We want a small folding quadcopter with two cameras for people who have never flown one: teenagers and adults, indoors or outside on a calm, dry day. It's a cheap product, and we expect to sell about 300,000 a year. We're a toy maker with our own toolroom, moulding hall and assembly lines, so I'd rather pay for tools once than for handwork on every craft. Around us are the usual suppliers for sheet metal, castings, turned and headed parts, rubber, springs, printing, motors, cells and circuit boards.

Folded, it has to go into the pouch we already make, which is 145 x 95 x 60 mm inside. Ready to fly it should weigh no more than 125 g. The rating on the box will be 3.7 V, 18 W and nine minutes in the air. People should be able to open and fold it by hand without tools, and nothing may flop about in the pouch or fold up in flight. It should hold its height when the sticks are let go, and it has to work with our existing 2.4 GHz hand controller.

One camera looks forward, and the user can aim it by hand anywhere from level to straight down. The other always looks straight down. Either picture goes live to a phone. We'll sell spare batteries, so a battery must come out and go in by hand, and it has to charge from the micro-USB lead we pack with everything. Beginners crash, so broken rotor blades and arms must be replaceable at home with a small screwdriver.

# The design

**What hovering asks for**

I aim for 100 g, but adding up the parts gives an estimate nearer 112 g, so I size the drive for that. The weight is then 0.112 x 9.81 = 1.10 N, or 0.27 N per rotor. Nine minutes at 18 W takes 2.7 Wh.

At a given weight, ideal hover power falls as rotor diameter grows. Rotors of 60 mm on bare motor shafts would be simplest, but they need 108/60 = 1.8 times the power of 108 mm ones. I take 108 mm. Each rotor has two blades that swing on posts 5.5 mm from its axis, so they fold along the arm and fly outward when it spins.

**Four long arms in a short pouch**

Each rotor sits 72 mm from a vertical hinge. The front arms fold aft through 126° and the rear ones forward through 115°. Open, the front and rear rotors stand 137 mm apart, which leaves 29 mm between their discs.

The hinges on one side are only 56 mm apart, so the folded arms overlap. Side by side at one level, they would add about 10 mm to each side of an 85 mm craft, and 105 mm doesn't enter the 95 mm pouch. I put them at two levels, 23.5 mm apart. The rear rotors' tops then lie at z 30.4, just under the head's floor at 30.8. An arm's play can close that 0.4 mm, so the rear hinges must sit lower before release. The front rotors set the height, 54 mm. Open, the craft stands on legs under the front pods and two feet at the tail.

**A motor that lies down**

A rotor's drive is rated at 3.5 mN m, with 5.1 at its top speed of 8,500 rpm. A cheap 8 x 16 mm coreless motor gives an estimated 1.3 mN m at its 2 A limit, so it can't drive the rotor directly.

An upright motor with spur gears would need about 21 mm of pod: 16 for the can, 2 for walls and 3 for gears. Under the head there are 30.8 mm down to the ground, and the rotor takes 9.7 of them, so the rear pods would rest on the floor. Raising the craft to the 60 mm limit gains only 6 mm and uses up all the slack.

The motor therefore lies in the arm and turns a crown wheel in a 12 mm pod. Nine teeth on 41 give 4.56:1. Top speed asks about 38,700 rpm of the motor, against 50,000 unloaded, and peak torque at its shaft is 5.1/4.56 = 1.12 mN m before gear losses.

The wheel lies over the pinion with its teeth down. Tooth force and rotor thrust both push it up against the upper bush's flange, so the shaft's 0.22 mm of float can't open the mesh. The pinion is nylon and the wheel acetal, and they run dry. The steel shaft turns in two sintered bronze bushes.

**Arms that stay where they are put**

Each knuckle turns on a hollow 5.9 mm post, and a screw from below draws the opposite shell into it. There is 0.08 mm of end play over a 7.2 mm sill, so a rotor can rise about 0.8 mm.

The edges of the body's windows are the stops. A loose friction hinge would drift, so two lobes on the knuckle pass a springy finger moulded into the shell. Opening lifts the finger 0.8 mm and leaves it bent 0.3 to 0.4 mm, which presses the arm on its stop. Breaking out takes an estimated 55 mN m, against 5.1 mN m of rotor reaction.

Left free on their posts, the blades would swing about in the pouch. A blade weighs 0.49 g and balances about 20 mm from its post, so it falls with 0.1 mN m. A bought washer of soft foam, 0.5 mm thick and stuck to the hub, is squeezed to about 0.3 mm under each blade's eye. It presses with an estimated 0.5 N. With the friction on the eye's two faces taken together, it grips with 0.5 N x 0.7 x 2.1 mm = 0.7 mN m. In hover the spin pulls a blade straight with 27 mN m per radian, so the foam can leave it at most about 1.5° off. The hub itself can still turn with its shaft. Its two folded blades turn it with up to 2 x 0.1 = 0.2 mN m, and only the drag of the motor and gears resists that.

The neck has walls about 1.5 mm thick, and the motor's leads leave under a low arch. Opening winds about 10 mm of lead round the sleeve, and a loop inside the body supplies it.

**One set of tools for many corners**

At 300,000 a year, injection moulding suits every plastic piece. Printing or machining would cost labour on each one. Diagonal corners turn the same way, so two hands of arm, arm cover and blade serve all four.

The shells are ABS with walls of about 1 mm, drafted so that most need only a two-plate mould. The lower shell and the camera housing need slides. The blades are polypropylene, which bends in a crash. The battery case is polycarbonate because its latch flexes at every change. The rotor shaft is headed from wire and ground. The battery contacts are stamped.

**Two cameras**

The front camera hangs between two cheeks under the chin and turns on two knobs. A lug on each knob runs in a quarter-circle recess, which stops it at level and at straight down. A 5 x 1 mm O-ring on each side, squeezed in a gap of about 0.8 mm, holds the angle. A servo would add cost and mass for something the user can set by hand.

The second camera looks through a ring in the belly. Ribbons join both to a video board that sends the picture by Wi-Fi.

**Battery and wiring**

The bought cell is 50 x 22 x 9 mm and holds 1,000 mAh, or 3.7 Wh. It sits in a cartridge 70 mm long that slides in at the tail and latches. The cartridge carries its own fuse, protection and micro-USB charger, so spares charge outside the craft. Two bronze leaves in the bay touch plates on its nose.

The flight board lies over the battery. Open-cell foam covers its barometer, to keep rotor wash and sunlight off it. The motors have two-pole plugs and the nose lamps a three-pole one, so that the lamps can't be plugged into a motor's socket.

**Building and mending it**

Each arm is built complete with its motor. The flight board, nose and front arms go into the lower shell from above, and the canopy closes them in. Then the craft is turned over for the camera, rear arms, battery floor, tail pan and belly.

One screw frees both blades of a rotor. A front arm needs the battery out and six screws from below, which release the canopy. A rear arm takes longer, because the belly, pan and battery floor come off first.

**Check against the brief**

- Pouch, 145 x 95 x 60 mm: met, at about 129 x 85 x 54 mm folded.
- 125 g: met on paper, at 100 g intended and 112 g estimated. To be weighed.
- 3.7 V: met, with one cell.
- 18 W: missed on paper. At 3.5 mN m on its rotor a motor draws an estimated 1.2 A, and (4 x 1.2 A + 0.7 A) x 3.7 V = 20 W. To be tested. Before release, the blades must be reshaped until each motor hovers on (18/3.7 - 0.7)/4 = 1.04 A, or you must accept 20 W on the box. The model's blades haven't yet been reshaped.
- Nine minutes: 3 of 3.7 Wh at 20 W. To be tested in flight.
- Opening and folding by hand: met by layout, with 55/72 = 0.8 N at the pod. Detent force and wear are to be tested.
- Nothing flopping in the pouch: met on paper for the arms and for the blades on their posts. The arms are held by their lobes, with about 50 mN m against at most 16 from an arm of (112 - 19)/4 = 23 g, and foam grips each blade with seven times the moment of its weight. The folded lobes' preload of 0.02 mm must be raised above the hinge's 0.1 mm of play to stop rattle. Whether the motors' drag keeps the hubs from turning is to be tested, as are shaking in the pouch and the foam's wear.
- Nothing folding up in flight: spin holds the blades out and the detents hold the arms. To be tested.
- Height hold, the existing controller and the live picture: provided for, to be tested.
- Front camera from level to straight down, second camera down: met, with stops 90° apart. The rings' grip has to be worked out.
- Battery changed by hand, micro-USB: met. It charges only outside the craft. The latch's strain over many changes isn't shown yet and must be calculated.
- Blades and arms changed with a screwdriver: met, slowly for the rear arms.
- 300,000 a year: the processes suit it. Cost: not costed. The 41 screws are the main labour.

The weakest point is thrust. Full speed against hover speed gives (8,500/6,800)² = 1.56 times the weight, but the motors can't reach full speed. At 38,700 rpm their back-EMF alone is 3.7 x 38.7/50 = 2.9 V, all that the sagging cell gives at full throttle. Before release, the motor's winding, the gear ratio and the blades must be matched anew, and climb late in a flight tested. The gear and driver bores need ±0.032 mm and the bushes' seats ±0.034, closer than moulding usually holds, so they must be reamed unless trial shots hold it. An arm's root is estimated to yield at about 15 N upward at the pod, so a hard crash can break it. The belly camera's ring is only 3.2 mm off the ground, which suits floors better than grass. Landing on grass needs longer legs and feet, and your word on whether it's wanted.

design.py (build123d, millimetres) builds the pieces and their assembly, and ends with product, the parts list, where each made piece names the folder of its shop programs. Its other words: bodies: what moves as one, the first standing still; joins: how the copies of a body hold; joints: a tree, each at 0 in the pose drawn; stops: copies that meet at the end of a range; couples: gears, screws, belts and cables; followers: pushed along until they touch; cables: drawn only; order: each copy with the way it comes from, and how far; show: about six seconds of the product at work; limbs: a latch, tab or flap that bends as part of its piece; yearly: how many are made in a year; spec: the ratings, loads, sizes and flows of such a product; drives: what moves each axis; balances: it walks, flies, swims or balances; tolerances: datums, sizes and fits that matter, by piece. Part 1 of 3:

FILE: design.py
"""Folding toy quadcopter with two cameras, folded. x runs from the nose tip to the tail; the legs stand on z = 0."""
import math
from functools import cache

from build123d import *


# Mouldings and screws
WALL, RIB, STOUT_RIB, DRAFT, LEAST_DRAFT = 1.0, 0.9, 1.2, 0.7, 0.55
PLAY, PIN_PLAY = 0.1, 0.03
PINION_PRESS, BORE_BAND, SEAT_BAND = 0.05, 0.032, 0.034  # interference of the pinion; plus or minus on the bores that grip a shaft, and on the bushes' seats
FAR = 200
SMALL_SCREW = dict(d=1.4, length=4, head=2.7, high=1.16, pilot=1.1, clear=1.6, bore=2.9, boss=2.9, tower=4.7)
LONG_SCREW_L = 7
LARGE_SCREW = dict(d=1.7, length=5, head=3.2, high=1.41, pilot=1.35, clear=1.9, bore=3.5, boss=3.4, tower=5.3)
SEAT = 1.2  # plastic under a screw's head
PILOT_DEPTH = 4.6

# Body: levels
BELLY_Z, PAN_Z, SPONSON_Z = 4.6, 6.2, 7.6
SPLIT_Z = 18.7
DECK_Z = 30.8
DECK_TOP = DECK_Z + WALL
NOSE_SEAM, WINDOW_TOP = 41.6, 42.2
# Body: outlines, as (x, half width[, corner radius])
SHOULDER_X, HEAD_HALF, WAIST_HALF, TRUNK_HALF, TAIL_X = 54.4, 27.3, 17.8, 16.2, 115.2
HEAD = [(0, 0), (0.4, 8), (1.6, 15), (4.3, 19.3), (8.5, 21.7), (15, 24), (25, 26), (38, 27.1), (SHOULDER_X, HEAD_HALF)]
SHOULDER_END = (64.6, 16.3)
NOSE_RAKE, BROW_RAKE, CHINE_Z, CHINE_R = 0.6, 0.6, 36, 5.6
WAIST = [(56, WAIST_HALF), (98, 17.5, 60), (TAIL_X, 15.4, 3)]
TRUNK_X, BELLY_END = 31, 75
SPONSON = [(84, TRUNK_HALF, 2), (94, 27.3, 2), (103, 27.6, 2), (112, 23.5, 2), (TAIL_X, 15.6, 1.6)]
ROOF_EDGE = (27.6, 27.3)
CROWN = [(-4, 43.9), (8, 45.9), (20, 47.5), (32, 48.4), (44, 48.85), (56, 48.8), (68, 48.3), (80, 47.4), (92, 46.2), (104, 44.6), (118, 42.3)]
CROWN_DROP = [(8.5, 0.3), (11, 1.4), (20, 2.7), (30, 5.9)]
CANOPY, BROW_R, FLANK_R = 1.1, 1.4, 0.6
SEAM = [(-20, NOSE_SEAM), (11, NOSE_SEAM), (30, WINDOW_TOP), (64, WINDOW_TOP), (67.5, 44.2), (84, 43.1), (105, 40.6), (135, 37)]
# Top shell: details
BUTTON_X, BUTTON_D, BUTTON_TOP, BUTTON_SEAT, BUTTON_TRAVEL, BUTTON_WALL = 58, 9.3, 48.7, 46.3, 0.25, 1.1
BUTTON_LIFT = 0.4  # free play over the switch, so that the shells never hold it down
VENT_X, VENT_PITCH, VENT_SIZE, VENT_Y = 77, 9, (5.5, 3.4), 14.2
LIGHT_SLITS = [(83, 0, 13, 0), (69, 4.2, 6, -40), (69, -4.2, 6, 40)]  # x, y, length, angle
SHELL_SCREWS = [(16.5, 19), (16.5, -19), (107.2, 5.8), (107.2, -5.8)]  # a driver passes the camera's knobs, and through the latch's recess
TOWER_TOP = 37
LIP_X = (72, 90.5)
# Underside
BELLY_FRONT_SCREW, BELLY_REAR_SCREW, PAN_SCREW_X = (35.8, 10.8), (70.3, 13), 79
BELLY_SLOTS, PAN_SLOTS, GRILLE_COUNT = (3, 1.7), (3.6, 2.5), 6  # pitch and width
LOUVRE_H, GRILLE_CORNER, PAN_DISH = 2.2, 2.4, (4.5, 0.5)  # the pan's slats, the cut corners of its grille, and the recess round its screw
BELLY_GRILLES, PAN_GRILLE = [(34.5, 40), (52.5, 71)], (83.5, 102.8)
SIDE_SLOT_X, SIDE_SLOT_Y, SIDE_WINDOW_X, SIDE_WINDOW_Y = (46, 53.5, 61), 11.3, (46, 58), 13.95
DOWN_CAMERA_X, RING_D, RING_Z = 46, 10.5, 3.2
FOOT_Y, FOOT_ROOT, FOOT_TIP = 12.2, (103.5, 113.5), (107.5, 112)
FLOOR_Z, FLOOR_X, FLOOR_HALF, FLOOR_BOSS_Z = 16.1, (32.8, 104), 14.9, 11.6
FLOOR_TOP = FLOOR_Z + WALL
RAIL_TOP, FENCE_X, FENCE_SILL = FLOOR_TOP + 1.9, (86.5, 102), 28.4  # fences keep the rear motors' leads out of the battery's way
NEST_D, NEST_H = 5.3, 1  # a collar that takes the end of a screw boss
# Nose
BEZEL_X, BEZEL_WALL, LENS_END, TONGUE_FOOT = 10.4, 1.15, 8.4, DECK_TOP + 0.2
GOGGLE = [(0, 37.8), (4.5, 37.8, 4), (11.3, 32.1, 4), (18.3, 32.1, 3), (26, 37.5)]  # lower edge, as (y, z)
LENS = [(5, 39.1, 4), (11.8, 33.4, 3), (24, 33.4, 0), (24, 40.3, 0)]
EYE = [(7.3, 37.8, 0.6), (12.1, 33.8, 2.4), (16.9, 33.8, 1.5), (18.6, 36.2, 2), (20.1, 39.9, 1), (7.3, 39.9, 0.6)]
LAMP_Y, LAMP_Z, LAMP_HOLE = 15, 37, 4.7
LIGHT_BOARD, LIGHT_BOARD_X, LIGHT_PEG = (36, 6.6, 0.8), 11.4, (3.2, 35.9, 1.5)
# Front camera
TILT_X, TILT_Z, TILT_RANGE = 19.5, 21.3, 90
CAMERA_HALF, CAMERA_FACE, CAMERA_JOINT, CAMERA_BACK = 9.5, -9, 3.5, 5.7
CAMERA_FACE_Z, CAMERA_JOINT_Z, LENS_Z = (-5.4, 6.6), (-8.1, 7.4), 0.6
CHEEK_Y, CHEEK_STEP, CHEEK_R, CHEEK_BOTTOM = 10.3, 1.2, 7.2, 13
KNOB_D, KNOB_FACE, KNOB_WAIST, JOURNAL_D, KNOB_PIN, KNOB_FLAT, LUG_R, LUG_W = 8.4, 17, 7.4, 4, 3.2, 1.2, 3.2, 1.2
SOCKET_Y, KNOB_BARB, KNOB_SLIT, SLIT_ROOT = 7.1, 0.35, 1, 12  # the knob's split pin snaps in behind its socket
RING_BORE, RING_CORD, TRUNNION_D, TRUNNION_Y, SADDLE_R = 5, 1, 5.1, 10.15, 3.75  # an O-ring 5 x 1 on each trunnion, and its seat on the cheek
MODULE_SIDE, MODULE_BASE, BARREL_D, BARREL_L = 8.5, 2.5, 6.5, 2.4

# Arms, measured from the hinge and the arm's underside
ARM_L, ARM_H, NECK_HALF, ARM_FLARE, ARM_CAMBER = 72, 10.5, 4.7, 0.011, 0.12
NECK_Z = (1.3, 9.5)
STEP_X, STEP_SKEW, STEP_RAMP = 16.3, 0.8, 2.5
# Hinge: the knuckle turns on a hollow post of the shell that also carries its stop
POST_D, SLEEVE_D, SILL_D, SOCKET_Z, SPIGOT_BOSS_D, KEEPER_SPAN = 5.9, 8.2, 7.2, 6.3, 3.5, 8
END_PLAY, KEEPER_STEP = 0.04, 0.6  # over and under the knuckle; how far a rear keeper's ribs enter its bore
NECK_ROOM = [(-10, 3.2), (18, 3.2), (30, 4.4), (40, 7), (80, 7)]  # x, half width: the neck's walls are thicker than the arm's
ROOT_X, NECK_RIBS, WEB_Z = 5.4, (9.5, 14), 4  # a block ties both walls to the sleeve, and ribs back the stop; the leads pass under them
LEAD_LANE, LEAD_WAY, LEAD_ARCH = 1.8, (4.6, 8.4), 3  # where the leads leave the knuckle: their lane's inner side, the ramp of the wall's foot, the arch's height
FRONT_BUTTRESS, REAR_BUTTRESS = [(4, 14, 6.8), (5.9, 7.5, 15)], [(4, 14, 12)]
COVER_T, COVER_SEAM, COVER_SCREWS = 1.1, 45, (9.5, 42)
COVER_ROOT = ROOT_X + 0.6  # the cover ends clear of the arm's block, with room for its gate's stub
HOLE_X, HOLE_PITCH, HOLE_Y, HOLE_D = 40.3, 3.55, 2.4, 1.8
POD_R, POD_WALL, POD_CAP_R, POD_BOTTOM, POD_SEAM, POD_STEP, POD_TOP = 8.6, 1.05, 8.1, -0.3, 5.1, 8.8, 11.7
POD_PILOTS, PILOT_RISE, PILOT_PLAY = (55, 125, 235, 305), 0.8, 0.02  # ribs of the pod cover that centre it in the arm
BEVEL_X, BEVEL_SLOPE = 63.4, 0.22  # the arm's top falls toward the pod
POD_SCREW, POD_SEAT = (ARM_L - 0.8, 9.5), 0.9
POD_BOSS_D = 4.8
LEG_OFFSET, LEG_TOP, LEG_TIP = 3.3, 4.7, 2.8
# Detent: two pointed lobes on the knuckle pass the pointed nose of a springy finger of the shell; its flanks lie at 45 degrees
NOSE_AT, NOSE_FLANK, POINT_R, DETENT_ANGLE, NOSE_FALL = 5.05, 0.85, 0.3, 114, 0.25
LOBE_Z, LOBE_HALF_ANGLE = 8.3, 37
FINGER_W, FINGER_T, FINGER_ROOT = 10, 1.2, -0.2
OPEN_LIFT, FOLDED_LIFT = 0.8, 0.75  # how far each lobe bends the finger as it passes
OPEN_PRELOAD, FOLDED_PRELOAD = 0.4, 0.02  # and how far it stays bent with the arm on its stop; the hinge's play takes 0.1 of the first
FRONT_HINGE, FRONT_SPLAY, FRONT_SWING = (47.5, 23, 32.5), 2.1, 126
REAR_HINGE, REAR_SPLAY, REAR_SWING = (103.6, 22, 9), 5.6, 115
# Drive: an 8 x 16 coreless motor lies in the arm and turns a crown wheel
MOTOR_D, MOTOR_L, MOTOR_SHAFT, MOTOR_SHAFT_L, MOTOR_FRONT, MOTOR_Z = 8, 16, 0.8, 5, 63.3, 5.1
SADDLE_X, SQUEEZE = (49.2, 60.8), 0.04
MOTOR_PAD, PAD_SQUEEZE = (2.5, 2.4, 5), 0.45  # rubber behind the motor: it takes up the can's length, and holds it against turning
MODULE, PINION_TEETH, WHEEL_TEETH, SHIFT, PINION_THINNING, BACKLASH = 0.3, 9, 41, 0.3, 0.04, 0.1
PINION_X, PINION_L, PINION_TIP, PINION_ROOT = 64, 2.6, 1.68, 1.04
WHEEL_Z, WHEEL_RADII, WHEEL_HUB, WHEEL_WEB = (2.5, 9.88), (5.8, 6.15, 6.6), 3.3, 0.95
INNER_RELIEF = 0.5  # off each flank of the wheel per mm that it rolls inside the pinion's pitch circle, so that the pinion's tips pass
WHEEL_GATE_R, WHEEL_GATE_D = 3.3, 1  # the wheel is gated on a pip on its back, where the gate's stub runs clear of the pod
BUSH_BORE, BUSH_D, BUSH_L, BUSH_FLANGE, BUSH_LIP = 1.5, 3, 2, 4, 0.4
BUSH_Z = (2.3, 9.9)  # the wheel lies over the pinion: tooth force and thrust both seat it on the upper flange, which sets the mesh
SHAFT_D, SHAFT_Z, SHAFT_END = 1.47, (0.6, 15.4), 0.2
WHEEL_SEAT_D, WHEEL_SEAT_Z, DRIVER_SEAT_D, KNURL_BITE = 1.56, (2.8, 9.5), 1.4, 0.08  # over the knurls' crests
# Rotor
DRIVER_Z, DRIVER_D, SPIGOT_D, SPIGOT_FLATS = 12.4, 4, 3, 2.5  # the driver is a hexagon, measured over its corners
HUB_Z, HUB_SIZE, HUB_PLATE, HUB_GAP, HUB_BOSS, CAP_PLATE = 15.3, (18, 7), 1.2, 3.6, 0.6, 1.3
PIVOT_R, PIVOT_D, CAP_PIN, EYE_D, EYE_H = 5.5, 3.1, 1.1, 5.6, 3.3
BLADE_WASHER_D, BLADE_WASHER_T = 5, 0.28  # soft foam, squeezed under a blade's eye, keeps the folded blade from swinging
BLADE_EDGE, BLADE_SWING = 0.75, 105
BLADE = [  # station; leading edge y, z; trailing edge y, z; thickness; camber
    (1.9, 1.8, 0, -1.8, 0, 1.4, 0), (4.5, 2.7, 0.6, -3.4, -0.9, 1.4, 0.1), (8, 4, 1.3, -6.7, -2.2, 1.35, 0.4),
    (13, 5, 1.6, -9.3, -3.1, 1.25, 0.7), (20, 4.9, 1.1, -8.8, -3.2, 1.1, 0.7), (29, 4.3, 0, -7, -3.2, 1, 0.55),
    (39, 3.6, -1.3, -4.9, -3.4, 0.95, 0.4), (45.5, 3.1, -2.1, -3.7, -3.55, 0.9, 0.3), (48.5, 1.9, -2.65, -3.1, -3.65, 0.85, 0.2)]
SPOON = [(1.8, 1.7, 1.6, 0), (5, 1.7, 1.5, 0.1), (8.5, 1.3, 1.15, 0.35), (12, 0.5, 0.3, 0.6)]  # station, half width, half height, z

# Battery cartridge
PACK_X, PACK_HALF, PACK_Z, PACK_LID = 45, 13.6, 17.3, 29.4
BAY_HALF = PACK_HALF + 0.25
LATCH_HALF, LATCH_Z, TONGUE_HALF, TONGUE_X, BARB, SILL_X, SILL_W, SILL_Z = 8.4, 10.3, 5, 101.6, 0.95, 104, 1.3, 10.1
BARB_PLAY, LATCH_SWING, LATCH_STOP = 0.3, 7, (103.2, 13)
TONGUE_LEAD = 0.4  # the barb's ramp starts this far up the tongue's end, so that it meets the sill with the cartridge lying on the floor
SNAP_X, LOOP_W, LOOP_T, LOOP_Z, CATCH_W, CATCH_Z, CATCH_Y = (52, 104), 7, 1.1, 20.1, 3.2, 21.6, 13.05  # the lid's loops lie in recesses of the case's sides
NOSE_LEAD, LID_LEAD, MOUTH_LEAD, MOUTH_R = 0.8, 0.45, 0.6, 1  # lead-ins of the cartridge and of its bay
CELL_SIZE, CELL_X, CELL_PLAY, CELL_SWELL = (50, 22, 9), 87, 0.35, 0.9
BULKHEAD_X, BULKHEAD_TOP, CELL_RIBS, CELL_LEAD_Z = 60.8, 24.3, (68, 86), 25.3
CONTACT_Y, PLATE_X, PLATE_W, PLATE_T, PLATE_H, PLATE_FOOT = 8.6, 46.1, 5, 0.3, 7.5, 4.5
LEAF_W, LEAF_T, LEAF_R, LEAF_X, LEAF_Z, LEAF_FOOT, LEAF_HOLE = 3.6, 0.3, 0.9, 41, 34.8, 11, 3.8
LEAF_DROP, LEAF_ANGLE, LEAF_TOE, LEAF_PRELOAD = 3.6, 35, 2, 10
# Boards: length, width, thickness, and where their undersides' middles lie
FLIGHT_BOARD, FLIGHT_AT = (50, 28, 0.8), (74, 0, 36.8)
FLIGHT_EARS = (9, 15.9)  # from here aft it is this much to each side, and carries the rear motors' sockets on its underside
FLIGHT_HOLES = [(x, y) for x in (-22.3, 22.3) for y in (-11.3, 11.3)]
VIDEO_BOARD, VIDEO_AT, VIDEO_HOLES = (28.4, 28, 0.8), (53.2, 0, 10.6), [(-11, 10.4), (4, -10.4)]
PACK_BOARD, PACK_AT = (14.4, 22.4, 0.8), (53.4, 0, 19.5)
BOARD_HOLE, BOARD_CORNER = 1.7, 1
SWITCH_SIDE, SWITCH_BODY, SWITCH_H = 6, 3.5, 5
PLUG_PITCH, PLUG_DEPTH, PLUG_H = 1.25, 3.2, 4.8
MOTOR_PLUGS = {"front left": (-16, -11.4), "front right": (-16, 11.4), "rear left": (15.5, -14.1), "rear right": (15.5, 14.1)}
REAR_SOCKET_X = FLIGHT_AT[0] + MOTOR_PLUGS["rear right"][0]
LIGHT_PLUG, VIDEO_PLUG, VIDEO_INLET = (-22.4, 4.2), (-22.4, -3.4), (-11.6, -6.9)
LIGHT_PLUG_TURN = 270  # the lamps' plug has three poles, the middle one empty, so that it can't be swapped with a motor's; pin 1, its plus, lies to the right
SUPPLY_PAD, AERIAL_PAD, LIGHT_PAD, CELL_PAD = (-17.5, 7.2), (23.2, 0), (1, 1.6), (4.6, 9.2)
BAROMETER, FOAM_SIZE, FOAM_POCKET = (-2.4, -6.6), (4.5, 4.5, 3), (2.8, 2.3, 1.2)  # open-cell foam keeps sunlight and the rotors' wash off the barometer's port
NTC_PADS, CHARGE_LAMP = [(5.1, 3.6), (5.1, 5.4)], (2.4, 6.5)
FRONT_RIBBON, DOWN_RIBBON, VIDEO_AERIAL = -7, 13.4, (11, 5)  # the mouths of the two ribbons' sockets, both on top
MOTOR_LEAD, SIGNAL_LEAD, SUPPLY_LEAD, RIBBON, CELL_LEAD = 0.7, 0.6, 1.2, 0.2, 1.5

# Each corner: hinge, heading of the folded arm, hand (1: clockwise rotor), swing, and how its hub and two blades are parked
CORNERS = {
    "front left": ((FRONT_HINGE[0], -FRONT_HINGE[1], FRONT_HINGE[2]), -FRONT_SPLAY, 1, FRONT_SWING, (20, 1, -2)),
    "front right": (FRONT_HINGE, FRONT_SPLAY, -1, FRONT_SWING, (-5, 2, -1)),
    "rear left": ((REAR_HINGE[0], -REAR_HINGE[1], REAR_HINGE[2]), 180 + REAR_SPLAY, -1, REAR_SWING, (-5, 0, -3)),
    "rear right": (REAR_HINGE, 180 - REAR_SPLAY, 1, REAR_SWING, (5, 3, 0)),
}
FRONT, REAR = list(CORNERS)[:2], list(CORNERS)[2:]
SIDES = (-1, 1)
ALONG_X = Plane.YZ  # sketch axes y and z, height x
CUT, KEEP = Mode.SUBTRACT, Mode.INTERSECT
ON_BASE = (Align.CENTER, Align.CENTER, Align.MIN)


# Drafted features

def lean(height, draft=DRAFT):
    return abs(height) * math.tan(math.radians(draft))


def polar(radius, angle):
    return radius * math.cos(math.radians(angle)), radius * math.sin(math.radians(angle))


def rect(x0, x1, y0, y1, r=0):
    return [(x0, y0, r), (x1, y0, r), (x1, y1, r), (x0, y1, r)]


def pane(x, y, length, width, r=0):
    return rect(x - length / 2, x + length / 2, y - width / 2, y + width / 2, r)


def both_sides(half):
    return [(x, -y, *r) for x, y, *r in half] + half[::-1]


def outline(corners, z=0, grow=0):
    """A polygon of (x, y[, corner radius]) at height z, grown all round."""
    points = [Vector(c[0], c[1], z) for c in corners]
    turn = math.copysign(1, sum(a.cross(b).Z for a, b in zip(points, points[1:] + points[:1])))
    bends = []
    for k, (point, corner) in enumerate(zip(points, corners)):
        come, go = (point - points[k - 1]).normalized(), (points[(k + 1) % len(points)] - point).normalized()
        point += (come + go).cross(Vector(0, 0, turn)) * (grow / (1 + come.dot(go)))
        if len(corner) < 3 or not corner[2]:
            bends.append([point])
            continue
        radius = max(corner[2] + grow * turn * math.copysign(1, come.cross(go).Z), 0.1)
        half = math.acos(come.dot(go)) / 2
        reach, sag = radius * math.tan(half), radius * (1 / math.cos(half) - 1)
        bends.append([point - come * reach, point + (go - come).normalized() * sag, point + go * reach])
    edges = []
    for bend, following in zip(bends, bends[1:] + bends[:1]):
        edges += [Edge.make_three_point_arc(*bend)] if len(bend) == 3 else []
        edges.append(Edge.make_line(bend[-1], following[0]))
    return Wire(edges)


def prism(corners, z0, z1, draft=DRAFT, grow=0, on=Plane.XY):
    """The outline at z0, narrowing by the draft toward z1."""
    if not draft:
        return on * Solid.extrude(Face(outline(corners, z0, grow)), (0, 0, z1 - z0))
    return on * Solid.make_loft([outline(corners, z0, grow), outline(corners, z1, grow - lean(z1 - z0, draft))], ruled=True)


def peg(x, y, d, z0, z1, draft=DRAFT, on=Plane.XY):
    """A round boss or hole, d across at z0, narrowing by the draft toward z1."""
    base = Plane((x, y, z0), x_dir=(1, 0, 0), z_dir=(0, 0, z1 - z0))
    if not draft:
        return on * Solid.make_cylinder(d / 2, abs(z1 - z0), base)
    return on * Solid.make_cone(d / 2, d / 2 - lean(z1 - z0, draft), abs(z1 - z0), base)


def turned(profile, x=0, y=0):
    """A closed profile of (radius, z), revolved about the upright through x, y."""
    return Pos(x, y) * Solid.revolve(Face(Wire.make_polygon([(r, 0, z) for r, z in profile])), 360, Axis.Z)


def under_side_line(line, drop=0):
    """All that lies under a line of (x, z), right across."""
    return prism([(x, z - drop) for x, z in line] + [(line[-1][0], -FAR), (line[0][0], -FAR)], -FAR, FAR, 0, on=Plane.XZ)


def under_end_line(half, drop=0):
    """All that lies under a symmetric line of (y, z), from end to end."""
    line = [(-y, z - drop) for y, z in half[::-1]] + [(y, z - drop) for y, z in half]
    return prism(line + [(half[-1][0], -FAR), (-half[-1][0], -FAR)], -FAR, FAR, 0, on=ALONG_X)


def screw_seat(x, y, screw, mouth, seat, grip=SEAT):
    """Counterbore from mouth up to the head's seat, and the clearance hole above it."""
    r, clear = screw["bore"] / 2, screw["clear"] / 2
    return turned([(0, mouth), (r + lean(seat - mouth), mouth), (r, seat), (clear, seat), (clear, seat + grip + 0.2), (0, seat + grip + 0.2)], x, y)


def pilot(x, y, screw, mouth, way=1, depth=PILOT_DEPTH):
    """Hole for a thread-forming screw, with its lead-in."""
    r, taper = screw["pilot"] / 2, lean(depth, LEAST_DRAFT) / 2
    return turned([(0, mouth), (r + 0.15, mouth), (r + taper, mouth + way * 0.3), (r - taper, mouth + way * depth), (0, mouth + way * depth)], x, y)


def nest(x, y, z):
    """The hollow of a collar that stands on z, with its lead-in."""
    r = SMALL_SCREW["boss"] / 2 + 0.15
    return turned([(0, z), (r, z), (r + 0.02, z + NEST_H - 0.3), (r + 0.3, z + NEST_H + 0.1), (0, z + NEST_H + 0.1)], x, y)


def hinge_screw_z(hinge):
    return hinge[2] + SOCKET_Z - SEAT


def hinge_post(hinge, bottom, short=0):
    """A hollow post on its sill, and the bore that takes the screw from below and the other shell's spigot from above."""
    x, y, z = hinge
    sill, top, r = z + NECK_Z[0] - END_PLAY, z + NECK_Z[1] - short, POST_D / 2
    tip, socket = r - lean(top - sill, LEAST_DRAFT), SPIGOT_BOSS_D / 2 + PLAY
    post = turned([(0, sill - 0.3), (r, sill - 0.3), (r, sill), (tip, top - 0.3), (tip - 0.3, top), (0, top)], x, y)
    bore = turned([(0, z + SOCKET_Z), (socket - 0.04, z + SOCKET_Z), (socket, top - 0.2), (socket + 0.15, top), (0, top)], x, y)
    return post, bore + screw_seat(x, y, LARGE_SCREW, bottom, hinge_screw_z(hinge))


def hinge_keeper(hinge, top, step=0):
    """A boss whose spigot enters the post, with crossed ribs that keep the knuckle down; and its pilot hole.
    With a step the ribs enter the knuckle and centre it before the post comes."""
    x, y, z = hinge
    spans = [(KEEPER_SPAN, top, z + NECK_Z[1] + END_PLAY, LEAST_DRAFT)] + ([(POST_D - PLAY, z + NECK_Z[1] + 0.1, z + NECK_Z[1] - step, 8)] if step else [])
    ribs = [prism(pane(x, y, *size), *levels) for span, *levels in spans for size in ((span, STOUT_RIB), (STOUT_RIB, span))]
    boss = peg(x, y, SPIGOT_BOSS_D + 2 * lean(top - z - NECK_Z[1], LEAST_DRAFT), top, z + SOCKET_Z, LEAST_DRAFT)
    return boss + ribs, pilot(x, y, LARGE_SCREW, z + SOCKET_Z, depth=5.4)


def grille(x0, x1, z, pitch, slot, depth=WALL):
    return [prism(pane((x0 + x1) / 2, (k - (GRILLE_COUNT - 1) / 2) * pitch, x1 - x0, slot, 0.5), z - 0.5, z + depth + 0.5, 0) for k in range(GRILLE_COUNT)]


def pan_grille_plan():
    (x0, x1), (pitch, slot) = PAN_GRILLE, PAN_SLOTS
    half = ((GRILLE_COUNT - 1) * pitch + slot) / 2 + PLAY
    return both_sides([(x0 - PLAY, half - GRILLE_CORNER), (x0 - PLAY + GRILLE_CORNER, half), (x1 + PLAY, half)])


def mouth_lead(z, way):
    """The chamfer at the upper (way 1) or lower edge of the battery's bay."""
    return prism([(TAIL_X - MOUTH_LEAD - 0.4, z - way * 0.3), (TAIL_X + 1, z - way * 0.3), (TAIL_X + 1, z + way * (MOUTH_LEAD + 1.1))], MOUTH_R - BAY_HALF, BAY_HALF - MOUTH_R, 0, on=Plane.XZ)


def mouth(z, far):
    """The upper or lower half of the opening in the tail, with round corners at z."""
    wide = BAY_HALF + lean(far - z)
    return prism([(-BAY_HALF, z, MOUTH_R), (BAY_HALF, z, MOUTH_R), (wide, far), (-wide, far)], TAIL_X - 4, TAIL_X + 4, 0, on=ALONG_X)


# The body's skin

def head_outline(z, side, nose, rear):
    """The head at height z, drawn in at its sides, nose and shoulders."""
    half = [(x + nose * (1 - x / SHOULDER_X), y * (1 - side / HEAD_HALF)) for x, y in HEAD]
    slope = (SHOULDER_END[0] - SHOULDER_X) / (HEAD_HALF - SHOULDER_END[1])
    half[-1] = (SHOULDER_X + side * slope - rear * math.hypot(1, slope), half[-1][1])
    end_x, end_y = SHOULDER_END[0] - rear * math.hypot(1, slope), SHOULDER_END[1]
    front = [Vector(x, -y, z) for x, y in half[:0:-1]] + [Vector(x, y, z) for x, y in half]
    run = [0]
    for a, b in zip(HEAD, HEAD[1:]):
        run.append(run[-1] + math.dist(a, b))
    back = [front[-1], Vector(end_x + 3 * slope, end_y - 3, z), Vector(end_x + 3 * slope, 3 - end_y, z), front[0]]
    curve = Edge.make_spline(front, parameters=[-s for s in run[:0:-1]] + run)
    return Wire([curve, *(Edge.make_line(a, b) for a, b in zip(back, back[1:]))])


@cache
def hull(wall=0):
    """The head under the seam: raked nose, upright sides and a round chine."""
    bottom, top, levels = DECK_Z + wall, WINDOW_TOP + 1, []
    for share in (0, 0.035, 0.09, 0.16, 0.24, 0.33, 0.42, 0.52, 0.62, 0.72, 0.81, 0.89, 0.95, 1):
        z = bottom + (top - bottom) * share
        chine = CHINE_R - math.sqrt((CHINE_R - wall) ** 2 - max(CHINE_Z - z, 0) ** 2)
        draft = lean(top - z, 1.5) - lean(top - WINDOW_TOP, 1.5)
        levels.append(head_outline(z, chine + draft, (NOSE_SEAM - z) * NOSE_RAKE + wall * math.hypot(1, NOSE_RAKE), wall + draft))
    return Solid.make_loft(levels)


@cache
def brow(wall=0):
    """The head over the seam."""
    levels = [head_outline(z, wall + (z - WINDOW_TOP) * 0.06, (z - NOSE_SEAM) * BROW_RAKE + wall * math.hypot(1, BROW_RAKE), wall + (z - WINDOW_TOP) * 0.06) for z in (38, 51)]
    return Solid.make_loft(levels, ruled=True)


@cache
def crown(drop=0):
    """All that lies under the canopy: a raised spine between two falling flanks."""
    sections = []
    for x, top in CROWN:
        right = [Vector(x, y, top - drop - fall) for y, fall in CROWN_DROP]
        left = [Vector(x, -p.Y, p.Z) for p in right]
        base = [right[3], Vector(x, right[3].Y, top - 25), Vector(x, left[3].Y, top - 25), left[3]]
        sections.append(Wire([
            Edge.make_three_point_arc(*left[:0:-1]), Edge.make_line(left[1], left[0]), Edge.make_three_point_arc(left[0], (x, 0, top - drop), right[0]),
            Edge.make_line(right[0], right[1]), Edge.make_three_point_arc(*right[1:]), *(Edge.make_line(a, b) for a, b in zip(base, base[1:]))]))
    return Solid.make_loft(sections)


def waist(wall=0):
    return prism(both_sides(WAIST), DECK_Z, 52, grow=-wall)


def trunk(x0, x1, top, bottom, wall=0):
    """The lower body between x0 and x1, with the rear hinges' sponsons if it reaches the tail."""
    half = [(x0, TRUNK_HALF, 1.6)] + (SPONSON if x1 == TAIL_X else [(x1, TRUNK_HALF, 1.6)])
    return prism(both_sides(half), top, bottom, grow=-wall - lean(DECK_TOP - top))


def roof(drop=0):
    slope = (DECK_TOP - ROOF_EDGE[1]) / (ROOF_EDGE[0] - TRUNK_HALF + 0.4)
    return under_end_line([(TRUNK_HALF - 0.4, DECK_TOP), (ROOF_EDGE[0] + 30, ROOF_EDGE[1] - 30 * slope)], drop)


def pan_bottom(rise=0):
    return under_end_line([(13, PAN_Z), (15.5, SPONSON_Z), (60, SPONSON_Z)], -rise)


def goggle(grow=0):
    """The notch in the nose that takes the bezel."""
    corners = [(-y, z, *r) for y, z, *r in GOGGLE[:0:-1]] + GOGGLE[1:] + [(GOGGLE[-1][0], 60), (-GOGGLE[-1][0], 60)]
    return prism(corners, BEZEL_X + grow, -5, grow=grow, on=ALONG_X)


def lens_window(grow=0):
    return prism([(-y, z, r) for y, z, r in LENS[::-1]] + LENS, -2, LENS_END, 0, grow, ALONG_X)


def hinge_place(corner):
    hinge, heading = CORNERS[corner][:2]
    return Pos(*hinge) * Rot(0, 0, heading)


def arm_half(x):
    return NECK_HALF + x * ARM_FLARE


def hinge_window(corner, top, grow=0):
    """The room that an arm's neck sweeps; its two edges are the stops."""
    hand, swing = CORNERS[corner][2:4]
    reach = STEP_X + 6
    open_side = [Vector(x, -arm_half(x)).rotate(Axis.Z, -swing) for x in (reach, 0)]
    corners = [(0, NECK_HALF), (reach, arm_half(reach)), polar(reach + 6, -swing / 3), polar(reach + 6, -swing * 2 / 3), *((p.X, p.Y) for p in open_side)]
    rise = top - NECK_Z[0] + END_PLAY
    return hinge_place(corner) * prism([(x, hand * y) for x, y in corners], top, NECK_Z[0] - END_PLAY - grow, grow=lean(rise) + grow)


def stop_buttress(corner, blocks):
    """What backs the wall behind the open arm; blocks are (x0, x1, depth) in the open arm's axes."""
    hand, swing = CORNERS[corner][2:4]
    return [hinge_place(corner) * Rot(0, 0, -hand * swing) * prism(rect(x0, x1, -hand * 4, -hand * depth), -4, 12, LEAST_DRAFT) for x0, x1, depth in blocks]


def nose_span(corner):
    """Degrees from the nose's point to its heel: a longer swing takes a broader nose, whose back falls away."""
    return CORNERS[corner][3] - REAR_SWING


def finger_place(corner):
    """Its x runs from the hinge through the nose's point."""
    return hinge_place(corner) * Rot(0, 0, CORNERS[corner][2] * (DETENT_ANGLE - nose_span(corner)))


def detent_finger(corner, foot=FINGER_ROOT):
    """A springy upright that tapers to its nose, so that it bends evenly."""
    hand, span = CORNERS[corner][2], nose_span(corner)
    tip, heel = NOSE_AT - POINT_R, polar(NOSE_AT, span)[1]
    levels = []
    for z, half, fall in ((foot, (FINGER_W - heel) / 2 - NOSE_FLANK, 0), (LOBE_Z - 1, 1.3, 0.8), (LOBE_Z - 0.2, 0.15, 1), (NECK_Z[1] - 0.1, 0.15, 1)):
        back = fall * NOSE_FALL * bool(span)
        section = [(tip + FINGER_T, -half - NOSE_FLANK), (tip + NOSE_FLANK, -half - NOSE_FLANK), (tip, -half, POINT_R),
                   (tip + back, heel + half, POINT_R), (tip + NOSE_FLANK, heel + half + NOSE_FLANK - back), (tip + FINGER_T, heel + half + NOSE_FLANK - back)]
        levels.append(outline([(x, hand * y, *r) for x, y, *r in section], z, lean(LOBE_Z - z, LEAST_DRAFT)))
    return finger_place(corner) * Solid.make_loft(levels, ruled=True)


def finger_pad(corner):
    """The thickened floor under the finger."""
    return finger_place(corner) * prism(rect(2, NOSE_AT + 1.8, -FINGER_W / 2 - 1, FINGER_W / 2 + 1), -4, FINGER_ROOT)


def lobe(lift, angle):
    tip = NOSE_AT - POINT_R + lift + POINT_R * (1 / math.sin(math.radians(LOBE_HALF_ANGLE)) - 1)
    root = SLEEVE_D / 2 - 0.5
    half = (tip - root) * math.tan(math.radians(LOBE_HALF_ANGLE))
    return Rot(0, 0, angle) * prism([(root, -half), (tip, 0, POINT_R), (root, half)], LOBE_Z, NECK_Z[1], 0)


def lobe_lead(lift, preload):
    """Degrees between a lobe and the nose at which its point, on the nose's flank, bends the finger by the preload."""
    centre = NOSE_AT - 2 * POINT_R + lift
    return math.degrees(math.acos((NOSE_AT + preload - 2 * math.sqrt(2) * POINT_R) / (math.sqrt(2) * centre))) - 45


def tilt_plane(side):
    """Sketch plane about the camera's axis; its height runs outward on that side, its y upward."""
    return Plane((TILT_X, 0, TILT_Z), x_dir=(-side, 0, 0), z_dir=(0, side, 0))


def cheek_bore(side):
    """The knob's bearing, and the recess in which its lug turns from stop to stop."""
    half, reach = LUG_W / 2 + 0.02, LUG_R + 0.2
    sweep = [(-half, -half), (-half, reach), *(polar(reach / math.cos(math.radians(15)), a) for a in (75, 45, 15)), (reach, -half)]
    recess = prism([(side * x, y) for x, y in sweep], CHEEK_Y + CHEEK_STEP, KNOB_FACE, 0, on=tilt_plane(side))
    return peg(0, 0, JOURNAL_D + 2 * PLAY, CHEEK_Y - 0.5, KNOB_FACE, 0, tilt_plane(side)) + recess


def cheek(side, radius, y0, y1):
    """A plate that hangs from the chin and ends in a half round, drafted downward."""
    z = CHEEK_BOTTOM + CHEEK_R
    wide, top = radius + lean(DECK_Z - z), DECK_Z + 0.5
    with BuildPart() as plate:
        with BuildSketch(Plane.XZ):
            with BuildLine():
                Polyline((TILT_X - radius, z), (TILT_X - wide, top), (TILT_X + wide, top), (TILT_X + radius, z))
                ThreePointArc((TILT_X + radius, z), (TILT_X, z - radius), (TILT_X - radius, z))
            make_face()
        extrude(amount=HEAD_HALF, both=True)
        add(prism(rect(0, TRUNK_X, side * y0, side * y1), top + 1, CHEEK_BOTTOM - 1, LEAST_DRAFT, lean(top + 1 - TILT_Z, LEAST_DRAFT)), mode=KEEP)
    return plate.part


def ring_saddle(side):
    """A pad on the cheek's inner face; the camera comes from below until its ring lies in the arch, on the knob's axis."""
    pad = prism(rect(TILT_X - SADDLE_R - 1.2, TILT_X + SADDLE_R + 1.2, side * (CHEEK_Y - 0.55), side * (CHEEK_Y + 0.6)), DECK_Z + 0.5, TILT_Z - 2, LEAST_DRAFT)
    arch = [(-SADDLE_R, 0), (SADDLE_R, 0), (SADDLE_R + 0.7, -3), (-SADDLE_R - 0.7, -3)]
    return pad - peg(0, 0, 2 * SADDLE_R, 0, KNOB_FACE, 0, tilt_plane(side)) - prism(arch, 0, KNOB_FACE, 0, on=tilt_plane(side))


def cheek_lead(side):
    """The slope at the cheek's foot that squeezes the ring as the camera comes in."""
    return prism([(side * y, z) for y, z in ((CHEEK_Y - 0.1, CHEEK_BOTTOM + 2.4), (CHEEK_Y - 0.1, CHEEK_BOTTOM - 0.5), (CHEEK_Y + 0.5, CHEEK_BOTTOM - 0.5))], 0, TRUNK_X - 1, 0, on=ALONG_X)


def leaf_cradle(side):
    """A post between two ribs, which keep the contact's foot from turning."""
    x, y = LEAF_X - LEAF_HOLE, side * CONTACT_Y
    ribs = [prism(pane(x, y + k * (LEAF_W + RIB + PLAY) / 2, 5, RIB + 0.1), DECK_TOP - 0.3, LEAF_Z + 0.8) for k in SIDES]
    return prism(pane(x, y, SMALL_SCREW["boss"] + 0.2, LEAF_W + RIB), DECK_TOP - 0.3, LEAF_Z) + ribs


def board_spots(at, spots):
    return [(at[0] + x, at[1] + y) for x, y in spots]


# Shells

def make_top_shell():
    with BuildPart() as room:
        add([brow(WALL), waist(WALL)])
        add(crown(CANOPY), mode=KEEP)
        add([peg(x, y, LARGE_SCREW["boss"] + 0.4, 52, TOWER_TOP) for x, y in SHELL_SCREWS], mode=CUT)
        add(peg(BUTTON_X, 0, BUTTON_D + 2.6, 52, BUTTON_SEAT + BUTTON_LIFT), mode=CUT)
    with BuildPart() as shell:
        add([brow(), waist()])
        add(crown(), mode=KEEP)
        forehead = min((face for face in shell.faces() if face.center().Z > DECK_Z + 8), key=lambda face: face.normal_at().X)
        fillet([edge for edge in forehead.edges() if edge.bounding_box().min.Z > WINDOW_TOP], BROW_R)
        rim = [edge for edge in shell.edges() if edge.center().X > SHOULDER_X + 2 and edge.bounding_box().min.Z > DECK_Z + 9]
        fillet([edge for edge in rim if abs(edge.center().Y) > CROWN_DROP[1][0] + 0.5], FLANK_R)
        add(under_side_line(SEAM), mode=CUT)
        add(room.part, mode=CUT)
        for x, y in SHELL_SCREWS:  # screw bosses
            add(peg(x, y, LARGE_SCREW["boss"] + 0.2, NOSE_SEAM + 1, TOWER_TOP))
            add(pilot(x, y, LARGE_SCREW, TOWER_TOP), mode=CUT)
        for corner in FRONT:
            keeper, hole = hinge_keeper(CORNERS[corner][0], BUTTON_SEAT)
            add(keeper & crown(CANOPY / 2))
            add(hole, mode=CUT)
        for x in LIP_X:  # lips that locate it in the lower shell
            add([prism(pane(x, side * (WAIST_HALF - 2.2), 2.4, RIB), 45.2 - (x - LIP_X[0]) * 0.07, 41) for side in SIDES])
        add(peg(BUTTON_X, 0, BUTTON_D + 3 * PLAY, BUTTON_SEAT - 1, 52, 0), mode=CUT)
        with BuildSketch(Plane.XY.offset(40)):
            with Locations((VENT_X + VENT_PITCH, 0)), GridLocations(VENT_PITCH, 2 * VENT_Y, 3, 2):
                RectangleRounded(*VENT_SIZE, 0.5)
            for x, y, length, angle in LIGHT_SLITS:
                with Locations((x, y)):
                    SlotOverall(length, 1.4, rotation=angle)
        extrude(amount=12, mode=CUT)
    return shell.part


def make_lower_shell():
    front_sill = FRONT_HINGE[2] + NECK_Z[0] - END_PLAY
    with BuildPart() as room:
        add([hull(WALL), prism(both_sides(WAIST), 52, DECK_TOP, LEAST_DRAFT, -WALL - lean(46 - DECK_Z) + lean(6, LEAST_DRAFT))])
        for corner in FRONT:
            add([peg(*CORNERS[corner][0][:2], SILL_D, DECK_Z, front_sill), finger_pad(corner), *stop_buttress(corner, FRONT_BUTTRESS)], mode=CUT)
    with BuildPart() as bay:
        add(prism(both_sides([(TRUNK_X, TRUNK_HALF, 1.6)] + SPONSON), SPLIT_Z - 1, DECK_TOP, LEAST_DRAFT, -WALL - lean(DECK_TOP - SPLIT_Z)))
        add(roof(WALL), mode=KEEP)
    with BuildPart() as shell:
        add(trunk(TRUNK_X, TAIL_X, DECK_TOP - 0.2, SPLIT_Z))
        add(roof(), mode=KEEP)
        add([hull(), waist()])
        add(under_side_line(SEAM), mode=KEEP)
        add([room.part, bay.part], mode=CUT)
        add([goggle(), *(hinge_window(corner, 16) for corner in FRONT)], mode=CUT)
        add(mouth(DECK_Z - 0.15, SPLIT_Z - 1), mode=CUT)
        for side in SIDES:  # camera cheeks
            add([cheek(side, CHEEK_R, CHEEK_Y, CHEEK_Y + CHEEK_STEP), cheek(side, CHEEK_R - 1.7, CHEEK_Y + 0.6, CHEEK_Y + 2 * CHEEK_STEP), ring_saddle(side)])
            add([cheek_bore(side), cheek_lead(side)], mode=CUT)
        for corner in FRONT:
            post, bore = hinge_post(CORNERS[corner][0], DECK_Z - 0.1)
            add([post, detent_finger(corner, FINGER_ROOT - 0.2)])
            add(bore, mode=CUT)
        add([prism(pane(x, 0, STOUT_RIB, 9), DECK_TOP - 0.3, DECK_TOP + 1.6) for x in (BEZEL_X - BEZEL_WALL - 0.7, BEZEL_X + 0.7)])  # bezel's slot
        add([peg(x, y, LARGE_SCREW["tower"] + 0.2, DECK_TOP - 0.3, TOWER_TOP) & (hull(WALL / 2) if x < SHOULDER_X else waist()) for x, y in SHELL_SCREWS])
        add([screw_seat(x, y, LARGE_SCREW, DECK_Z - 0.1, TOWER_TOP - SEAT) for x, y in SHELL_SCREWS], mode=CUT)
        posts = board_spots(FLIGHT_AT, FLIGHT_HOLES)
        add([*(peg(x, y, SMALL_SCREW["boss"] + 0.4, DECK_TOP - 0.3, FLIGHT_AT[2]) for x, y in posts), *(leaf_cradle(side) for side in SIDES)])
        for corner in REAR:
            keeper, hole = hinge_keeper(CORNERS[corner][0], DECK_Z, KEEPER_STEP)
            add(keeper & roof(WALL / 2))
            add(hole, mode=CUT)
        for side in SIDES:  # bosses and ledges for the floor, and the battery's stops and guides
            x, y = BELLY_FRONT_SCREW[0], side * BELLY_FRONT_SCREW[1]
            add(peg(x, y, SMALL_SCREW["boss"] + 0.4, DECK_Z + 0.3, FLOOR_TOP))
            add(pilot(x, y, SMALL_SCREW, FLOOR_TOP, depth=5.6), mode=CUT)
            add(prism(rect(PACK_X - 1.2, PACK_X + 0.05, side * 11.8, side * (TRUNK_HALF - 0.6)), DECK_Z + 0.3, SPLIT_Z + 2))
            add(prism(rect(BELLY_REAR_SCREW[0] - 0.65, BELLY_REAR_SCREW[0] + 0.65, side * BAY_HALF, side * (TRUNK_HALF - 0.5)), DECK_Z + 0.3, RAIL_TOP, LEAST_DRAFT))
            add(prism(rect(PACK_X, TAIL_X - 0.5, side * 9, side * 10), DECK_Z + 0.3, DECK_Z - 0.15))
            add(pilot(LEAF_X - LEAF_HOLE, side * CONTACT_Y, SMALL_SCREW, LEAF_Z, -1, LEAF_Z - DECK_Z + 0.1), mode=CUT)
        add([mouth_lead(DECK_Z - 0.15, 1), *(pilot(x, y, SMALL_SCREW, FLIGHT_AT[2], -1) for x, y in posts)], mode=CUT)
        with BuildSketch(Plane.XY.offset(DECK_Z - 0.5)):  # ways for air, for the contacts and the video plug, and up to the rear motors' sockets
            with Locations((FLIGHT_AT[0] + 7, 0)):
                RectangleRounded(42, 16, 3)
            with Locations((LEAF_X + 2.4, 0)):
                RectangleRounded(6.8, 2 * CONTACT_Y + LEAF_W + 0.8, 0.6)
            with Locations((REAR_SOCKET_X, 0)):
                RectangleRounded(7.6, 2 * TRUNK_HALF, 1)
        extrude(amount=WALL + 0.7, mode=CUT)
    return shell.part


def pan_dish(front=1):
    """A U round the pan's screw, open toward the belly."""
    half = PAN_DISH[0] / 2
    return both_sides([(BELLY_END + front, half), (PAN_SCREW_X + half, half, half - 0.1)])

def make_tail_pan():
    sill = REAR_HINGE[2] + NECK_Z[0] - END_PLAY
    start, recess = BELLY_END + 0.2, LATCH_HALF + 0.3
    with BuildPart() as room:
        add(trunk(start, TAIL_X, SPLIT_Z + 1, PAN_Z - 1, WALL))
        add(pan_bottom(WALL), mode=CUT)
        for corner in REAR:
            flat = prism(pane(TAIL_X, 0, 2 * TAIL_X, 2 * REAR_HINGE[1] - POST_D - 2 * PLAY), PAN_Z, SPLIT_Z, 0)  # room beside the finger
            add([peg(*CORNERS[corner][0][:2], SILL_D, PAN_Z, sill) - flat, finger_pad(corner), *stop_buttress(corner, REAR_BUTTRESS)], mode=CUT)
        add([prism(pan_dish(), PAN_Z, FLOOR_BOSS_Z + NEST_H, grow=0.65), prism(pan_grille_plan(), PAN_Z, PAN_Z + LOUVRE_H, grow=0.9)], mode=CUT)
        add(prism(rect(SILL_X, TAIL_X + 2, -recess - WALL, recess + WALL), PAN_Z, SILL_Z, grow=lean(SILL_Z - PAN_Z)), mode=CUT)
        add(prism(rect(PAN_GRILLE[1], SILL_X + SILL_W, -recess - WALL, recess + WALL), PAN_Z, PAN_Z + LOUVRE_H, grow=lean(SILL_Z - PAN_Z)), mode=CUT)  # joins the grille's frame to the sill
        add([prism(rect(SILL_X + 0.05, SILL_X + 3, side * (TONGUE_HALF + 0.6), side * recess), SILL_Z - 1, SILL_Z + 1.5) for side in SIDES], mode=CUT)  # the sill's shoulders
        add([prism(rect(SILL_X + 0.2, TAIL_X + 2, side * (recess - 0.5), side * (recess + WALL + 0.1)), SILL_Z - 1, FLOOR_TOP) for side in SIDES], mode=CUT)
    with BuildPart() as pan:
        add(trunk(start, TAIL_X, SPLIT_Z, PAN_Z - 1))
        add([pan_bottom(), room.part], mode=CUT)
        add([hinge_window(corner, 12) for corner in REAR], mode=CUT)
        add([mouth(FLOOR_TOP, SPLIT_Z + 1), mouth_lead(FLOOR_TOP, -1)], mode=CUT)
        add(prism(rect(start - 1, start + 3, -FLOOR_HALF - PLAY, FLOOR_HALF + PLAY), FLOOR_Z, SPLIT_Z + 1, 0), mode=CUT)
        add(prism(rect(SILL_X + SILL_W, TAIL_X + 3, -recess, recess), PAN_Z - 1, SPLIT_Z + 1, LEAST_DRAFT, 0.1), mode=CUT)  # thumb room for the latch
        for corner in REAR:
            post, bore = hinge_post(CORNERS[corner][0], PAN_Z, KEEPER_STEP + PLAY)
            add([post, detent_finger(corner, FINGER_ROOT - 0.2)])
            add(bore, mode=CUT)
        for side in SIDES:  # feet
            add(Solid.make_loft([outline(rect(*FOOT_ROOT, side * FOOT_Y - 1.2, side * FOOT_Y + 1.2, 0.6), PAN_Z + 0.6), outline(rect(*FOOT_TIP, side * FOOT_Y - 0.9, side * FOOT_Y + 0.9, 0.6))], ruled=True))
        add([screw_seat(PAN_SCREW_X, 0, SMALL_SCREW, PAN_Z - 0.1, FLOOR_BOSS_Z - SEAT), nest(PAN_SCREW_X, 0, FLOOR_BOSS_Z), prism(pan_dish(-2), PAN_Z - 0.1, PAN_Z + PAN_DISH[1], 5)], mode=CUT)
        add([slot & prism(pan_grille_plan(), 0, FLOOR_Z, 0) for slot in grille(*PAN_GRILLE, PAN_Z, *PAN_SLOTS, LOUVRE_H)], mode=CUT)
    return pan.part


def belly_screws():
    """Each screw's place, and the height at which the belly's tower ends."""
    return [(x, side * y, top) for (x, y), top in ((BELLY_FRONT_SCREW, FLOOR_Z), (BELLY_REAR_SCREW, FLOOR_BOSS_Z)) for side in SIDES]


def make_belly_housing():
    floor = BELLY_Z + WALL
    with BuildPart() as belly:
        add(trunk(TRUNK_X, BELLY_END, SPLIT_Z, BELLY_Z))
        fillet(belly.faces().sort_by(Axis.Z)[0].edges(), 0.8)
        add(trunk(TRUNK_X, BELLY_END, SPLIT_Z + 1, floor, WALL), mode=CUT)
        add(prism(rect(BELLY_END - 3, BELLY_END + 1, -FLOOR_HALF - PLAY, FLOOR_HALF + PLAY), FLOOR_Z, SPLIT_Z + 1, 0), mode=CUT)
        add(prism(rect(TRUNK_X - 1, TRUNK_X + 2, -4, 4), FLOOR_Z, SPLIT_Z + 1, 0), mode=CUT)  # way for the front camera's ribbon
        add([peg(x, y, SMALL_SCREW["tower"] + 0.3, floor - 0.3, top) for x, y, top in belly_screws()[:2]])
        for x, y, top in belly_screws()[2:]:  # these take the floor's bosses
            add(peg(x, y, NEST_D + 0.15, floor - 0.3, top + NEST_H))
            add(nest(x, y, top), mode=CUT)
        add([screw_seat(x, y, SMALL_SCREW, BELLY_Z - 0.1, top - SEAT) for x, y, top in belly_screws()], mode=CUT)
        add(peg(DOWN_CAMERA_X, 0, RING_D, BELLY_Z + 0.3, RING_Z, 25))
        add([prism(pane(DOWN_CAMERA_X, side * (MODULE_SIDE / 2 + 0.55), 6, RIB), floor - 0.3, floor + 2) for side in SIDES])
        add(peg(DOWN_CAMERA_X, 0, BARREL_D + 2 * PLAY, RING_Z - 1, floor + 1, 0), mode=CUT)
        for x, y in board_spots(VIDEO_AT, VIDEO_HOLES):
            add(peg(x, y, SMALL_SCREW["boss"] + 0.1, floor - 0.3, VIDEO_AT[2]))
            add(pilot(x, y, SMALL_SCREW, VIDEO_AT[2], -1, VIDEO_AT[2] - floor), mode=CUT)
        add([slot for span in BELLY_GRILLES for slot in grille(*span, BELLY_Z, *BELLY_SLOTS)], mode=CUT)
        with BuildSketch(Plane.XY.offset(BELLY_Z - 0.5)):
            with Locations([(x, side * SIDE_SLOT_Y) for x in SIDE_SLOT_X for side in SIDES]):
                RectangleRounded(4, 1.2, 0.3)
            with Locations([(x, side * SIDE_WINDOW_Y) for x in SIDE_WINDOW_X for side in SIDES]):
                RectangleRounded(4.5, 1.8, 0.3)
        extrude(amount=WALL + 1, mode=CUT)
    return belly.part


def make_battery_floor():
    """It lies on two bosses, two ledges and the deck of the lower shell before its screws come."""
    (x0, x1), (fence_start, fence_end) = FLOOR_X, FENCE_X
    bosses = [(PAN_SCREW_X, 0)] + [(x, y) for x, y, top in belly_screws()[2:]]
    collars = [(x, y) for x, y, top in belly_screws()[:2]]
    with BuildPart() as floor:
        add(prism(both_sides([(x0, FLOOR_HALF, 1), (fence_start - 1, FLOOR_HALF), (fence_start, FLOOR_HALF + 0.2), (fence_end, FLOOR_HALF + 0.2), (x1, 11.5, 1)]), FLOOR_Z, FLOOR_TOP, 0))
        for side in SIDES:
            add(prism(rect(PACK_X + 1, fence_start + 1, side * BAY_HALF, side * FLOOR_HALF), FLOOR_TOP, RAIL_TOP, 0))
            add(prism(rect(fence_start, fence_end, side * (FLOOR_HALF - STOUT_RIB), side * (FLOOR_HALF + 0.2)), FLOOR_TOP, DECK_Z, LEAST_DRAFT))
        add(prism(rect(fence_start - 1, REAR_SOCKET_X + 5, -TRUNK_HALF, TRUNK_HALF), DECK_Z + 1, FENCE_SILL, 10), mode=CUT)
        add([peg(x, y, NEST_D, FLOOR_TOP, FLOOR_TOP + NEST_H) - nest(x, y, FLOOR_TOP) for x, y in collars])
        add([peg(x, y, SMALL_SCREW["boss"] + 0.2, FLOOR_Z + 0.3, FLOOR_BOSS_Z) for x, y in bosses])
        add(prism(pane(LATCH_STOP[0], 0, STOUT_RIB, 2 * TONGUE_HALF), FLOOR_Z + 0.3, LATCH_STOP[1]))  # keeps a thumb from overbending the latch
        add([pilot(x, y, SMALL_SCREW, FLOOR_BOSS_Z, depth=FLOOR_Z - FLOOR_BOSS_Z) for x, y in bosses], mode=CUT)
        with BuildSketch(Plane.XY.offset(FLOOR_Z)):
            with Locations(collars):
                Circle(SMALL_SCREW["clear"] / 2)
            with Locations((x0, 0)):
                RectangleRounded(23, 15.6, 2)
            with Locations(board_spots(VIDEO_AT, [VIDEO_INLET])):
                RectangleRounded(5.4, 8.4, 1)
            for x, length in ((61.5, 28), (92, 18)):
                with Locations((x, 0)), GridLocations(0, 12, 1, 2):
                    RectangleRounded(length, 9.4, 2)
        extrude(amount=WALL, mode=CUT)
    return floor.part


def make_power_button():
    t = BUTTON_WALL
    r, top, stem = BUTTON_D / 2, BUTTON_TOP - BUTTON_SEAT, FLIGHT_AT[2] + FLIGHT_BOARD[2] + SWITCH_H - BUTTON_SEAT
    with BuildPart() as button:
        with BuildSketch(Plane.XZ):
            Polygon((0, stem), (1.1, stem), (1.2, top - t), (r - t - 0.05, top - t), (r - t, -t), (r + 1, -t), (r + 1, 0), (r, 0), (r, top - 0.3), (r - 0.3, top), (0, top), align=None)
        revolve(axis=Axis.Z)
    return button.part


def make_nose_bezel():
    y, z, d = LIGHT_PEG
    with BuildPart() as bezel:
        add(hull())
        add(goggle(-0.05), mode=KEEP)
        add(under_side_line([(-1, NOSE_SEAM - lean(BEZEL_X + 1, LEAST_DRAFT)), (BEZEL_X, NOSE_SEAM)]), mode=KEEP)
        add(lens_window() - hull(WALL), mode=CUT)
        for side in SIDES:  # reflector cups
            add(prism([(side * u, v, r) for u, v, r in EYE], 0, BEZEL_X - BEZEL_WALL, 1, on=ALONG_X), mode=CUT)
            add(peg(side * LAMP_Y, LAMP_Z, LAMP_HOLE, BEZEL_X - 2, BEZEL_X + 1, 0, ALONG_X), mode=CUT)
        add(prism(rect(-5, 5, TONGUE_FOOT, 38.6), BEZEL_X - BEZEL_WALL, BEZEL_X - 0.05, 0, on=ALONG_X))  # tongue
        add(prism(rect(-6, 6, 39, 40.4, 0.4), BEZEL_X, 4.6, on=ALONG_X), mode=CUT)
        for side in SIDES:  # pegs for the light board
            add([peg(side * y, z, d + 1.2, BEZEL_X - 0.3, LIGHT_BOARD_X, 0, ALONG_X), peg(side * y, z, d, BEZEL_X, LIGHT_BOARD_X + 1.4, 0, ALONG_X)])
    return bezel.part


def make_nose_lens():
    with BuildPart() as lens:
        add(lens_window(-0.05))
        add(hull(), mode=KEEP)
        add(hull(WALL), mode=CUT)
    return lens.part


# Front camera, about its tilt axis

def camera_body(wall=0):
    """From the face to the joint with the back."""
    face = outline(rect(0.3 - CAMERA_HALF, CAMERA_HALF - 0.3, *CAMERA_FACE_Z, 2.2), CAMERA_FACE + wall, -wall)
    joint = outline(rect(-CAMERA_HALF - 0.07, CAMERA_HALF + 0.07, *CAMERA_JOINT_Z, 2.2), CAMERA_JOINT, -wall)
    return ALONG_X * Solid.make_loft([face, joint], ruled=True)


def side_plane(side):
    return Plane((0, 0, 0), x_dir=(-side, 0, 0), z_dir=(0, side, 0))


def knob_socket(side, grow=0, outer=KNOB_FACE):
    """The knob's pin with its flat."""
    on = side_plane(side)
    inner = SOCKET_Y - 0.2
    return peg(0, 0, KNOB_PIN + 2 * grow, inner, outer, 0, on) & prism(rect(-3, 3, -3, KNOB_FLAT + grow), inner, outer, 0, on=on)


def make_camera_housing():
    inside = CAMERA_FACE + WALL + 0.4
    with BuildPart() as room:
        add(camera_body(WALL))
        add(prism(pane(0, 0, 30, 30), CAMERA_FACE, inside, 0, on=ALONG_X), mode=CUT)
        add([prism(pane(side * (SOCKET_Y + 1.35), 0, 2.9, 5.8), CAMERA_FACE, CAMERA_JOINT - 0.8, on=ALONG_X) for side in SIDES], mode=CUT)
        add([prism(pane(side * (MODULE_SIDE / 2 + 0.7), LENS_Z, STOUT_RIB, 6), CAMERA_FACE, inside + 2.4, on=ALONG_X) for side in SIDES], mode=CUT)
    with BuildPart() as housing:
        add(camera_body())
        fillet(housing.faces().sort_by(Axis.X)[0].edges(), 0.7)
        add(room.part, mode=CUT)
        add(prism(pane(0, LENS_Z, 14, 8.4, 1.4), CAMERA_FACE - 0.1, CAMERA_FACE + 0.4, 30, on=ALONG_X), mode=CUT)
        add(peg(0, LENS_Z, BARREL_D + 2 * PLAY, CAMERA_FACE - 1, inside + 0.5, 0, ALONG_X), mode=CUT)
        for side in SIDES:  # a trunnion for each ring
            add(peg(0, 0, TRUNNION_D, CAMERA_HALF - 0.5, TRUNNION_Y, 0, side_plane(side)))
            add(knob_socket(side, PIN_PLAY), mode=CUT)
    return housing.part


def make_camera_back():
    rim = rect(-CAMERA_HALF - 0.07, CAMERA_HALF + 0.07, *CAMERA_JOINT_Z, 2.2)
    end = rect(0.6 - CAMERA_HALF, CAMERA_HALF - 0.6, CAMERA_JOINT_Z[0] + 2, CAMERA_JOINT_Z[1] - 2, 2.2)
    with BuildPart() as back:
        add(ALONG_X * Solid.make_loft([outline(rim, CAMERA_JOINT), outline(end, CAMERA_BACK)], ruled=True))
        add(prism(rim, CAMERA_JOINT + 0.1, CAMERA_JOINT - 0.7, 12, -WALL - 0.08, ALONG_X))  # locating lip
        add(prism(rim, CAMERA_JOINT - 1, CAMERA_BACK - WALL, 4, -2.3, ALONG_X), mode=CUT)
        add(prism(pane(0, -4.2, 13, 1.6, 0.4), CAMERA_JOINT, CAMERA_BACK + 1, 0, on=ALONG_X), mode=CUT)  # way for the 24-way ribbon's end, 12.5 wide
    return back.part
